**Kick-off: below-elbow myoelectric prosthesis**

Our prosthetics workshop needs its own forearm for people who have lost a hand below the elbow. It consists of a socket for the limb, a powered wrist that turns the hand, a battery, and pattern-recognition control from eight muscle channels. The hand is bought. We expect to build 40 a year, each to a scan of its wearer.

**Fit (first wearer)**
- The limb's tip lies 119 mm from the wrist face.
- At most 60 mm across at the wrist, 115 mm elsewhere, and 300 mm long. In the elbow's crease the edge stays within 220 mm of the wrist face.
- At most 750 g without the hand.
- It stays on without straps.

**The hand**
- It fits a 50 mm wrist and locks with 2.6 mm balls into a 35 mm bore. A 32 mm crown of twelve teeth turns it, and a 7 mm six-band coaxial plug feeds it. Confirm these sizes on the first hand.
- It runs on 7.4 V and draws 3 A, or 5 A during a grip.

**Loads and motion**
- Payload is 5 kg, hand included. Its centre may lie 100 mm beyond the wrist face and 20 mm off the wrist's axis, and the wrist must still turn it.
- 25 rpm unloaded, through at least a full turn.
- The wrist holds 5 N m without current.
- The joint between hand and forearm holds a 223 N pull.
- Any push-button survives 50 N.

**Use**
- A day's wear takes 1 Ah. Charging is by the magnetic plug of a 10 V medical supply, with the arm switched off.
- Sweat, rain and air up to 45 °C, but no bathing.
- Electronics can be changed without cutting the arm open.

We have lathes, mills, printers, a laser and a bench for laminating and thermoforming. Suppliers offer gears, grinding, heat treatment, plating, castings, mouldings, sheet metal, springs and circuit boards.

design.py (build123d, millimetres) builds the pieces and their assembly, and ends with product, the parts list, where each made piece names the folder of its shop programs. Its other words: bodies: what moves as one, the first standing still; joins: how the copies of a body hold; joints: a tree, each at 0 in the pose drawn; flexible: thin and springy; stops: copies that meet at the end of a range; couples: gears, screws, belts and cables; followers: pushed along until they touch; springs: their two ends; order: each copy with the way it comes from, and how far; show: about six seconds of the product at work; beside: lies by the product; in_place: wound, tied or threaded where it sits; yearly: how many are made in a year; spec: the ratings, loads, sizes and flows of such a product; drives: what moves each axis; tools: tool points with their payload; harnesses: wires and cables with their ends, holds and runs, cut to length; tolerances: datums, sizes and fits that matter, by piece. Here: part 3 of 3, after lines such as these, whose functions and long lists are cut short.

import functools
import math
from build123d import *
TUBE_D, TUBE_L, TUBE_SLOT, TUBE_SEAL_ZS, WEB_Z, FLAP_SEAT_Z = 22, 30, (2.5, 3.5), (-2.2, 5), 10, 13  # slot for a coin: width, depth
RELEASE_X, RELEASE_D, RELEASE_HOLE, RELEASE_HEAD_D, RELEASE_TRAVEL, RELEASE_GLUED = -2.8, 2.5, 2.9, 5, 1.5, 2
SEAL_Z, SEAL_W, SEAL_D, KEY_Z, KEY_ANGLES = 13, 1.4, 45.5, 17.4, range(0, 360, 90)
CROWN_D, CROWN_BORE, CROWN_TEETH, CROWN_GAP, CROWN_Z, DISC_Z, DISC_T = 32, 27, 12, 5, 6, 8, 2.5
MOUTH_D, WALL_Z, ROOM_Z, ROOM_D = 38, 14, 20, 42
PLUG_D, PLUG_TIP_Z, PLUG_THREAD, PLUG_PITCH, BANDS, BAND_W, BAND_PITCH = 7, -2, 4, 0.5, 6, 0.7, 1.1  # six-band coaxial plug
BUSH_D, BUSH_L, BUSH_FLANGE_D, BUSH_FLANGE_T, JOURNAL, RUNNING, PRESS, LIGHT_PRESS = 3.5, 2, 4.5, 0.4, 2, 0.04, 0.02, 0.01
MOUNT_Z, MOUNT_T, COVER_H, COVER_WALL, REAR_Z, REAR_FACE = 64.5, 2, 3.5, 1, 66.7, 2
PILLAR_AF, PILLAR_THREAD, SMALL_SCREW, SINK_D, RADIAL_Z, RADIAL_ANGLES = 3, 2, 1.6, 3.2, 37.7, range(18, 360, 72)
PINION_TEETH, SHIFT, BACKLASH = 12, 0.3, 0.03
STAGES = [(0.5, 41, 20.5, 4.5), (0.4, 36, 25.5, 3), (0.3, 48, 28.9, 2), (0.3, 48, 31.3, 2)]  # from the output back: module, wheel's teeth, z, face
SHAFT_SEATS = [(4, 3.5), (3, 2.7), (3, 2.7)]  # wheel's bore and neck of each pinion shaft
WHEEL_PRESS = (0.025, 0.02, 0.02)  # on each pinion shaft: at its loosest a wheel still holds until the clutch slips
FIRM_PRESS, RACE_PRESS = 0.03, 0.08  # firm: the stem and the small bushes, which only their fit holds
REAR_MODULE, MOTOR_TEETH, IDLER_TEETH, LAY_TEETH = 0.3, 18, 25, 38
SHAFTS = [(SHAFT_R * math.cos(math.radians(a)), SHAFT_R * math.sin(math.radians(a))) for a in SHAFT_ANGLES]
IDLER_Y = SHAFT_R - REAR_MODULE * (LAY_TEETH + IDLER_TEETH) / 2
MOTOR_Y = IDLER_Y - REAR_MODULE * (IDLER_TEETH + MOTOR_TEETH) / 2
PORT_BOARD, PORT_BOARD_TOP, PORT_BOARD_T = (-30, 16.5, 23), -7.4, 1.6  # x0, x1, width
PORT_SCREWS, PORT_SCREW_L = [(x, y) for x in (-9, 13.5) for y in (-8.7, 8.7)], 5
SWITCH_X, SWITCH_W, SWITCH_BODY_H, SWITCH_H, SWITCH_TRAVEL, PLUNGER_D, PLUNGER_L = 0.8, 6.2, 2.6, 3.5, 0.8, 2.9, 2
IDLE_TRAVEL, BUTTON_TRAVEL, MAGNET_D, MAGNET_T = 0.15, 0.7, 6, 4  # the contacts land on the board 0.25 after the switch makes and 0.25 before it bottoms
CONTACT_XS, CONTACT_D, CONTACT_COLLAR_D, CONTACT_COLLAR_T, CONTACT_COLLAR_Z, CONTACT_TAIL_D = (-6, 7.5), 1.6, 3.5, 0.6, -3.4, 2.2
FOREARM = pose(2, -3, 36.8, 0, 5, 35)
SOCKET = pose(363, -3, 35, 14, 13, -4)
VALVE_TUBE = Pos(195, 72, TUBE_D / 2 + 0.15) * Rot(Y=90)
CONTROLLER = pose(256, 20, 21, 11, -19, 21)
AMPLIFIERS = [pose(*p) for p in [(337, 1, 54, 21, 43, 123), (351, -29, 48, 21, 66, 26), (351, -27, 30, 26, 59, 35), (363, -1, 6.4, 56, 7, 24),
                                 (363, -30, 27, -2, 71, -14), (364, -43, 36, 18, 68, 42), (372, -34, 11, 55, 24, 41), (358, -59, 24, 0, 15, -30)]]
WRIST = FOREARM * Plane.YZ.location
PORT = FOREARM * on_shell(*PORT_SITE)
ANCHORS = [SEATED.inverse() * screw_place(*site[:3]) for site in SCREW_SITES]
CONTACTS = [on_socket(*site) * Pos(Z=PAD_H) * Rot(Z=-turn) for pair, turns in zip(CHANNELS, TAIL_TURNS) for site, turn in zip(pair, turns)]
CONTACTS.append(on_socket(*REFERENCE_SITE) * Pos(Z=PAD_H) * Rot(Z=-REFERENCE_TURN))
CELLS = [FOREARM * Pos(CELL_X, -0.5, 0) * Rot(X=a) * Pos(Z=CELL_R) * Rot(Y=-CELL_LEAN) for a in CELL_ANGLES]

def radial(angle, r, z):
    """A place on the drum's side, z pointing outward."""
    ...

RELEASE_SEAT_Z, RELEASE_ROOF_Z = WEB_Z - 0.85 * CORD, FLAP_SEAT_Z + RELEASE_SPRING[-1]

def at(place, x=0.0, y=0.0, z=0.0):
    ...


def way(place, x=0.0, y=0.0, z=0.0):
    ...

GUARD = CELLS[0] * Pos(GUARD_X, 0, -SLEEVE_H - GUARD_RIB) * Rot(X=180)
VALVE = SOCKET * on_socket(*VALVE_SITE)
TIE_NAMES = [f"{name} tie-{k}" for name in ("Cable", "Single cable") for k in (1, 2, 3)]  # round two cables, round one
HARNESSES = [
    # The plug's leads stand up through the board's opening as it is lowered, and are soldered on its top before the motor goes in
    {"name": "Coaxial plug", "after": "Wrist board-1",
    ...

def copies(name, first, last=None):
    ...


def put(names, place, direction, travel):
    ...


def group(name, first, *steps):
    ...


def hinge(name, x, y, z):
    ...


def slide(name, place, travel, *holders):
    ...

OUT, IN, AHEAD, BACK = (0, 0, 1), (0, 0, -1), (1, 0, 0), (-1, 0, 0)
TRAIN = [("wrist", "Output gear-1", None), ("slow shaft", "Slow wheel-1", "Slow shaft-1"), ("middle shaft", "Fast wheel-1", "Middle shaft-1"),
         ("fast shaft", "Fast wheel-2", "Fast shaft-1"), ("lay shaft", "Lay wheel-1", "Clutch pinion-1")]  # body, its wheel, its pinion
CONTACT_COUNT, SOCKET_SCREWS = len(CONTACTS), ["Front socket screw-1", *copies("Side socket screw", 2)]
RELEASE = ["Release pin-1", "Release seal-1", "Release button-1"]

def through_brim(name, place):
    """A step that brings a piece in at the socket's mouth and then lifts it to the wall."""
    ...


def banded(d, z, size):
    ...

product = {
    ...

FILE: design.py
    "bodies": {
        "forearm": ["Forearm shell-1"],
        "wrist": ["Coupling-1", "Output gear-1", "Snap ring-1", "Main bearing inner-1", "Nose bearing outer-1"],
        **{body: [pinion, gear] for body, gear, pinion in TRAIN[1:4]},
        "lay shaft": ["Lay shaft-1", "Lay wheel-1", "Clutch rotor-1", "Clutch pinion-1"],
        "idler": ["Idler-1"],
        "rotor": ["Motor rotor-1", "Motor pinion-1"],
        "button": ["Port button-1", "Magnet-1", *copies("Charge contact", 2)],
        "release": RELEASE,
        "plunger": ["Switch plunger-1"],
    },
    "joins": [
        ["Collar-1", "Forearm shell-1", "glue"], ["Ball race-1", "Drum-1", "press"], *[[name, "Drum-1", "press"] for name in copies("Dowel", len(KEY_ANGLES))],
        ["Main bearing outer-1", "Drum-1", "press"], ["Main bearing inner-1", "Coupling-1", "press"], ["Nose bearing outer-1", "Coupling-1", "press"],
        ["Heavy bush-1", "Drum-1", "press"], ["Clocking pin-1", "Drum-1", "press"],
        *[[f"Bush-{k}", host, "press"] for k, host in enumerate(2 * ["Drum-1"] + 3 * ["Gear plate-1"] + ["Motor mount-1"], 1)],
        *[[gear, pinion, "press"] for _, gear, pinion in TRAIN[1:4]],
        ["Stem-1", "Gear plate-1", "press"], ["Clutch-1", "Gear plate-1", "press"],
        # These three gears are driven by their flats; retaining compound keeps them on
        ["Clutch pinion-1", "Clutch rotor-1", "glue"], ["Lay wheel-1", "Lay shaft-1", "glue"], ["Motor pinion-1", "Motor rotor-1", "glue"],
        # Cells, pads and protection board are stuck with adhesive tape, and the pack peels out of the shell whole
        # Before it goes in, soft silicone covers each sleeve's mouth and fills its lead notch, against salty water
        *[[f"{a}-{k}", b.format(k), "glue"] for k in (1, 2) for a, b in (("Cell", "Cell sleeve-{}"), ("Foam pad", "Cell sleeve-{}"), ("Foam pad", "Forearm shell-1"))],
        ["Protection board-1", "Cell sleeve-1", "glue"], ["Amplifier nest-1", "Forearm shell-1", "press"],
        # Port, protection and wrist boards get a conformal coat once their wires are soldered
        ["Port case-1", "Forearm shell-1", "glue"], ["Port bezel-1", "Port case-1", "glue"], ["Switch-1", "Port board-1", "solder"],
        *[[name, "Port button-1", "glue"] for name in ("Magnet-1", *copies("Charge contact", 2))],
        # The controller's board is coated, and its ten plugs go in with silicone grease, which fills their sockets and windows
        # Controller and amplifiers are changed as closed units; each amplifier is potted, which also grips its two cables
        ["Controller board-1", "Controller case-1", "glue"], ["Controller cap-1", "Controller case-1", "glue"],
        *[[f"Amplifier {piece}-{k}", f"Amplifier case-{k}", "glue"] for k in range(1, 9) for piece in ("board", "lid")],
        *[[f"{a}-{k}", f"{b}-{k}", how] for k in range(1, CONTACT_COUNT + 1)
          for a, b, how in (("Lug", "Contact nut", "solder"), ("Lug sleeve", "Lug", "press"), ("Contact cap", "Contact nut", "glue"))],
        # The glue line round the valve seat is wiped flush on the skin side
        *[[name, "Inner socket-1", "glue"] for name in (*copies("Anchor", 3), "Valve seat-1")],
        ["Release button-1", "Release pin-1", "glue"], ["Valve sieve-1", "Valve body-1", "glue"],
    ],
    # Interference at the limits: slow wheel 0.015 to 0.025, fast wheels 0.01 to 0.02, small bushes 0.008 to 0.03
    "tolerances": {
        **{f"{name} shaft": banded(SHAFT_SEATS[k][0] + WHEEL_PRESS[k], STAGES[k + 1][2] + 1, "h5") for k, name in enumerate(("Slow", "Middle", "Fast"))},
        **{f"{name} wheel": banded(SHAFT_SEATS[k][0], 1, "H5") for k, name in enumerate(("Slow", "Fast"))},
        "Bush": banded(BUSH_D + FIRM_PRESS, -BUSH_L / 2, "h7"),
    },
    "joints": [
        hinge("wrist", 0, 0, WALL_Z),
        *[hinge(body, x, y, stage[2]) for (body, _, _), (x, y), stage in zip(TRAIN[1:], SHAFTS, STAGES)],
        hinge("idler", 0, IDLER_Y, REAR_Z), hinge("rotor", 0, MOTOR_Y, REAR_Z),
        slide("button", PORT * Pos(X=SWITCH_X), BUTTON_TRAVEL, "Button spring-1", "Charge contact-1"),
        slide("plunger", PORT * Pos(X=SWITCH_X), SWITCH_TRAVEL, "Switch-1", "Switch plunger-1"),
        slide("release", VALVE_TUBE * Pos(Z=RELEASE_ROOF_Z), RELEASE_TRAVEL, "Release spring-1", "Release button-1"),
    ],
    "springs": [{"copy": copy, "from": ["forearm", at(place, x, 0, low)], "to": [body, at(place, x, 0, high)]} for copy, body, place, x, low, high in (
        *((f"Button spring-{k}", "button", PORT, x, PORT_BOARD_TOP, CONTACT_COLLAR_Z) for k, x in enumerate(CONTACT_XS, 1)),
        ("Release spring-1", "release", VALVE_TUBE, RELEASE_X, FLAP_SEAT_Z, RELEASE_ROOF_Z))],
    "followers": [{"joint": "plunger", "between": ["Switch plunger-1", "Magnet-1"], "toward": -1}],
    "stops": [{"joint": "button", "at": 0, "between": ["Port button-1", "Port case-1"]},
              {"joint": "button", "at": BUTTON_TRAVEL, "between": ["Charge contact-1", "Port board-1"]},
              {"joint": "release", "at": 0, "between": ["Release seal-1", "Valve body-1"]},
              {"joint": "release", "at": RELEASE_TRAVEL, "between": ["Release button-1", "Valve body-1"]}],
    "couples": [
        *[{"follows": b[0], "drive": a[0], "ratio": -stage[1] / PINION_TEETH, "between": [b[2], a[1]]} for a, b, stage in zip(TRAIN, TRAIN[1:], STAGES)],
        {"follows": "idler", "drive": "lay shaft", "ratio": -LAY_TEETH / IDLER_TEETH, "between": ["Idler-1", "Lay wheel-1"]},
        {"follows": "rotor", "drive": "idler", "ratio": -IDLER_TEETH / MOTOR_TEETH, "between": ["Motor pinion-1", "Idler-1"]},
    ],
    # Teeth, bushes and the idler's pin are packed with PTFE gear grease (NLGI 1), for an efficiency of 0.63; the ratings hold down to 0.53:
    # 6 mNm at 0.9 A x 346 x 0.53 = 1.1 Nm; at the bridge's limit of 1.2 A, 1.47 Nm. The speed is without load, and 125 at the rated torque.
    # The brake is the no-back clutch, which holds the hand without current and slips at 5 to 7 Nm there, before a tooth yields
    "drives": [{"joint": "wrist", "by": ["Motor-1", "Motor rotor-1"], "rated": 1.1, "peak": 1.47, "speed": 168, "brake": True}],
    "tools": [{"on": "Coupling-1", "at": at(WRIST, z=CROWN_Z), "payload_kg": 5}],
    "harnesses": HARNESSES,
    "order": [
        {"put": ["Forearm shell-1"]},
        put("Collar-1", WRIST, IN, 30),
        *[group(body, pinion, put(gear, WRIST, OUT, 15)) for body, gear, pinion in TRAIN[1:4]],
        group("plate", "Gear plate-1", put(copies("Bush", 3, 5), WRIST, IN, 10), put("Stem-1", WRIST, OUT, 40),
              put(["Clutch-1", "Clutch rotor-1"], WRIST, OUT, 15), put("Clutch pinion-1", WRIST, IN, 30), put(copies("Pillar", 4), WRIST, OUT, 20)),
        group("motor", "Motor mount-1", put("Bush-6", WRIST, IN, 10), put("Dowel-5", WRIST, OUT, 10), put(["Motor-1", "Motor rotor-1"], WRIST, IN, 10),
              put(copies("Countersunk screw", 6, 7), WRIST, OUT, 10), put("Motor pinion-1", WRIST, OUT, 10)),
        group("lay", "Lay shaft-1", put("Lay wheel-1", WRIST, OUT, 10)),
        group("rotator", "Drum-1", put(["Heavy bush-1", *copies("Bush", 2), "Clocking pin-1"], WRIST, OUT, 30),
              *[put(f"Dowel-{k}", WRIST * radial(a, 0, 0), OUT, 10) for k, a in enumerate(KEY_ANGLES, 1)],
              put(["Main bearing outer-1", "Main bearing inner-1"], WRIST, IN, 25), put("Coupling-1", WRIST, IN, 35), put("Ball race-1", WRIST, IN, 10),
              put("Output gear-1", WRIST, OUT, 25), put("Snap ring-1", WRIST, OUT, 20), *[put("@" + body, WRIST, OUT, 30) for body, _, _ in TRAIN[1:4]],
              put("@plate", WRIST, OUT, 40), *[put(f"Countersunk screw-{k}", WRIST * radial(a, 0, 0), OUT, 10) for k, a in enumerate(RADIAL_ANGLES, 1)],
              put(["Nose bearing outer-1", "Nose bearing inner-1"], WRIST, IN, 15), put(["Coaxial plug-1", *copies("Plug band", BANDS)], WRIST, IN, 15),
              put("Wrist board-1", WRIST, OUT, 30), put(copies("Board screw", 4), WRIST, OUT, 35), put("@motor", WRIST, OUT, 30),
              put("@lay", WRIST, OUT, 30), put("Idler-1", WRIST, OUT, 10), put("Gear cover-1", WRIST, OUT, 10),
              put(copies("Cover screw", 4), WRIST, OUT, 10), put("Drum seal-1", WRIST, IN, 20)),
        group("cell 1", "Cell sleeve-1", put("Cell-1", CELLS[0], AHEAD, 55), put("Foam pad-1", CELLS[0], OUT, 10), put("Protection board-1", GUARD, OUT, 10)),
        group("cell 2", "Cell sleeve-2", put("Cell-2", CELLS[1], AHEAD, 55), put("Foam pad-2", CELLS[1], OUT, 10)),
        {"put": ["@cell 1"], "path": [way(CELLS[0], z=-2), way(FOREARM, x=70), way(CELLS[0], z=-22), way(FOREARM, x=150)]},
        {"put": ["@cell 2"], "path": [way(CELLS[1], z=-2), way(FOREARM, y=-14), way(FOREARM, x=220)]},
        group("button", "Port button-1", put(["Magnet-1", *copies("Charge contact", 2)], PORT, IN, 10)),
        group("port board", "Port board-1", put(["Switch-1", "Switch plunger-1"], PORT, OUT, 10)),
        group("port", "Port case-1", *[put(names, PORT, IN, 15) for names in (
            "@button", "Port gasket-1", copies("Button spring", 2), "@port board", copies("Port screw", len(PORT_SCREWS)))]),
        {"put": ["@port"], "path": [way(PORT, z=-3.8), way(PORT, 3, -3, -3), way(PORT, 8, 0, -7), way(FOREARM, x=220)]},
        put("Port bezel-1", PORT, OUT, 15),
        put("@rotator", WRIST, IN, 80),
        put("Lock ring-1", WRIST, IN, 10),
        {"put": ["Amplifier nest-1"], "path": [way(FOREARM, 90, 2, -2), way(FOREARM, 70, 5, 25)]},
        *[group(f"amplifier {k}", f"Amplifier case-{k}", put(f"Amplifier board-{k}", place, OUT, 10), put(f"Amplifier lid-{k}", place, OUT, 10))
          for k, place in enumerate(AMPLIFIERS, 1)],
        group("poppet", "Release pin-1", put("Release seal-1", VALVE_TUBE, OUT, 15)),
        group("valve", "Valve body-1", put("Valve flap-1", VALVE_TUBE, OUT, 25), put("@poppet", VALVE_TUBE, IN, 35), put("Release spring-1", VALVE_TUBE, OUT, 20),
              put("Release button-1", VALVE_TUBE, OUT, 20), put("Valve sieve-1", VALVE_TUBE, IN, 5),
              put("Valve seal-1", VALVE_TUBE, IN, 15), put("Valve seal-2", VALVE_TUBE, OUT, 30)),
        *[group(f"contact {k}", f"Lug-{k}", put(f"Lug sleeve-{k}", SOCKET * place, AHEAD, 10), *(put(f"Contact {name}-{k}", SOCKET * place, OUT, 8) for name in ("nut", "cap")))
          for k, place in enumerate(CONTACTS, 1)],
        group("socket", "Inner socket-1", *[through_brim(f"Anchor-{k}", place) for k, place in enumerate(ANCHORS, 1)],
              *[step for k, place in enumerate(CONTACTS, 1) for step in (
                  put(f"@contact {k}", SOCKET * place, OUT, 12), through_brim(f"Dome seal-{k}", place), through_brim(f"Dome-{k}", place))],
              put("Valve seat-1", VALVE, OUT, 15)),
        put("@socket", Pos(), OUT, 120),
        *[put(f"@amplifier {k}", Pos(), (-0.8, -0.6, 0), 120) for k in (1, 7, 4, 5, 3, 2, 6, 8)],
        group("controller", "Controller case-1", put("Controller board-1", CONTROLLER, BACK, 55), put("Controller cap-1", CONTROLLER, BACK, 10)),
        put("@controller", Pos(), (0.6, 0, 0.8), 150),
        {"put": TIE_NAMES, "in_place": "tied"},
        put(SOCKET_SCREWS, Pos(), OUT, 120), put("@valve", Pos(), OUT, 120),
    ],
    "show": [{"move": {"button": BUTTON_TRAVEL}, "seconds": 0.4}, {"light": True, "seconds": 0.3}, {"move": {"button": 0}, "seconds": 0.3},
             {"move": {"wrist": 90}, "seconds": 0.9}, {"move": {"wrist": -90}, "seconds": 1.7}, {"move": {"wrist": 360}, "seconds": 2.7, "steady": True},
             {"move": {"release": RELEASE_TRAVEL}, "seconds": 0.3}, {"move": {"release": 0}, "seconds": 0.3}],
    "beside": SOCKET_SCREWS,
    "spec": {"grams": 670, "volts": 7.4,
             "loads": [{"on": "Ball race-1", "newtons": 223, "way": way(WRIST, z=-1)}, {"joint": "wrist", "newton_metres": 5}, {"joint": "button", "newtons": 50}]},
}
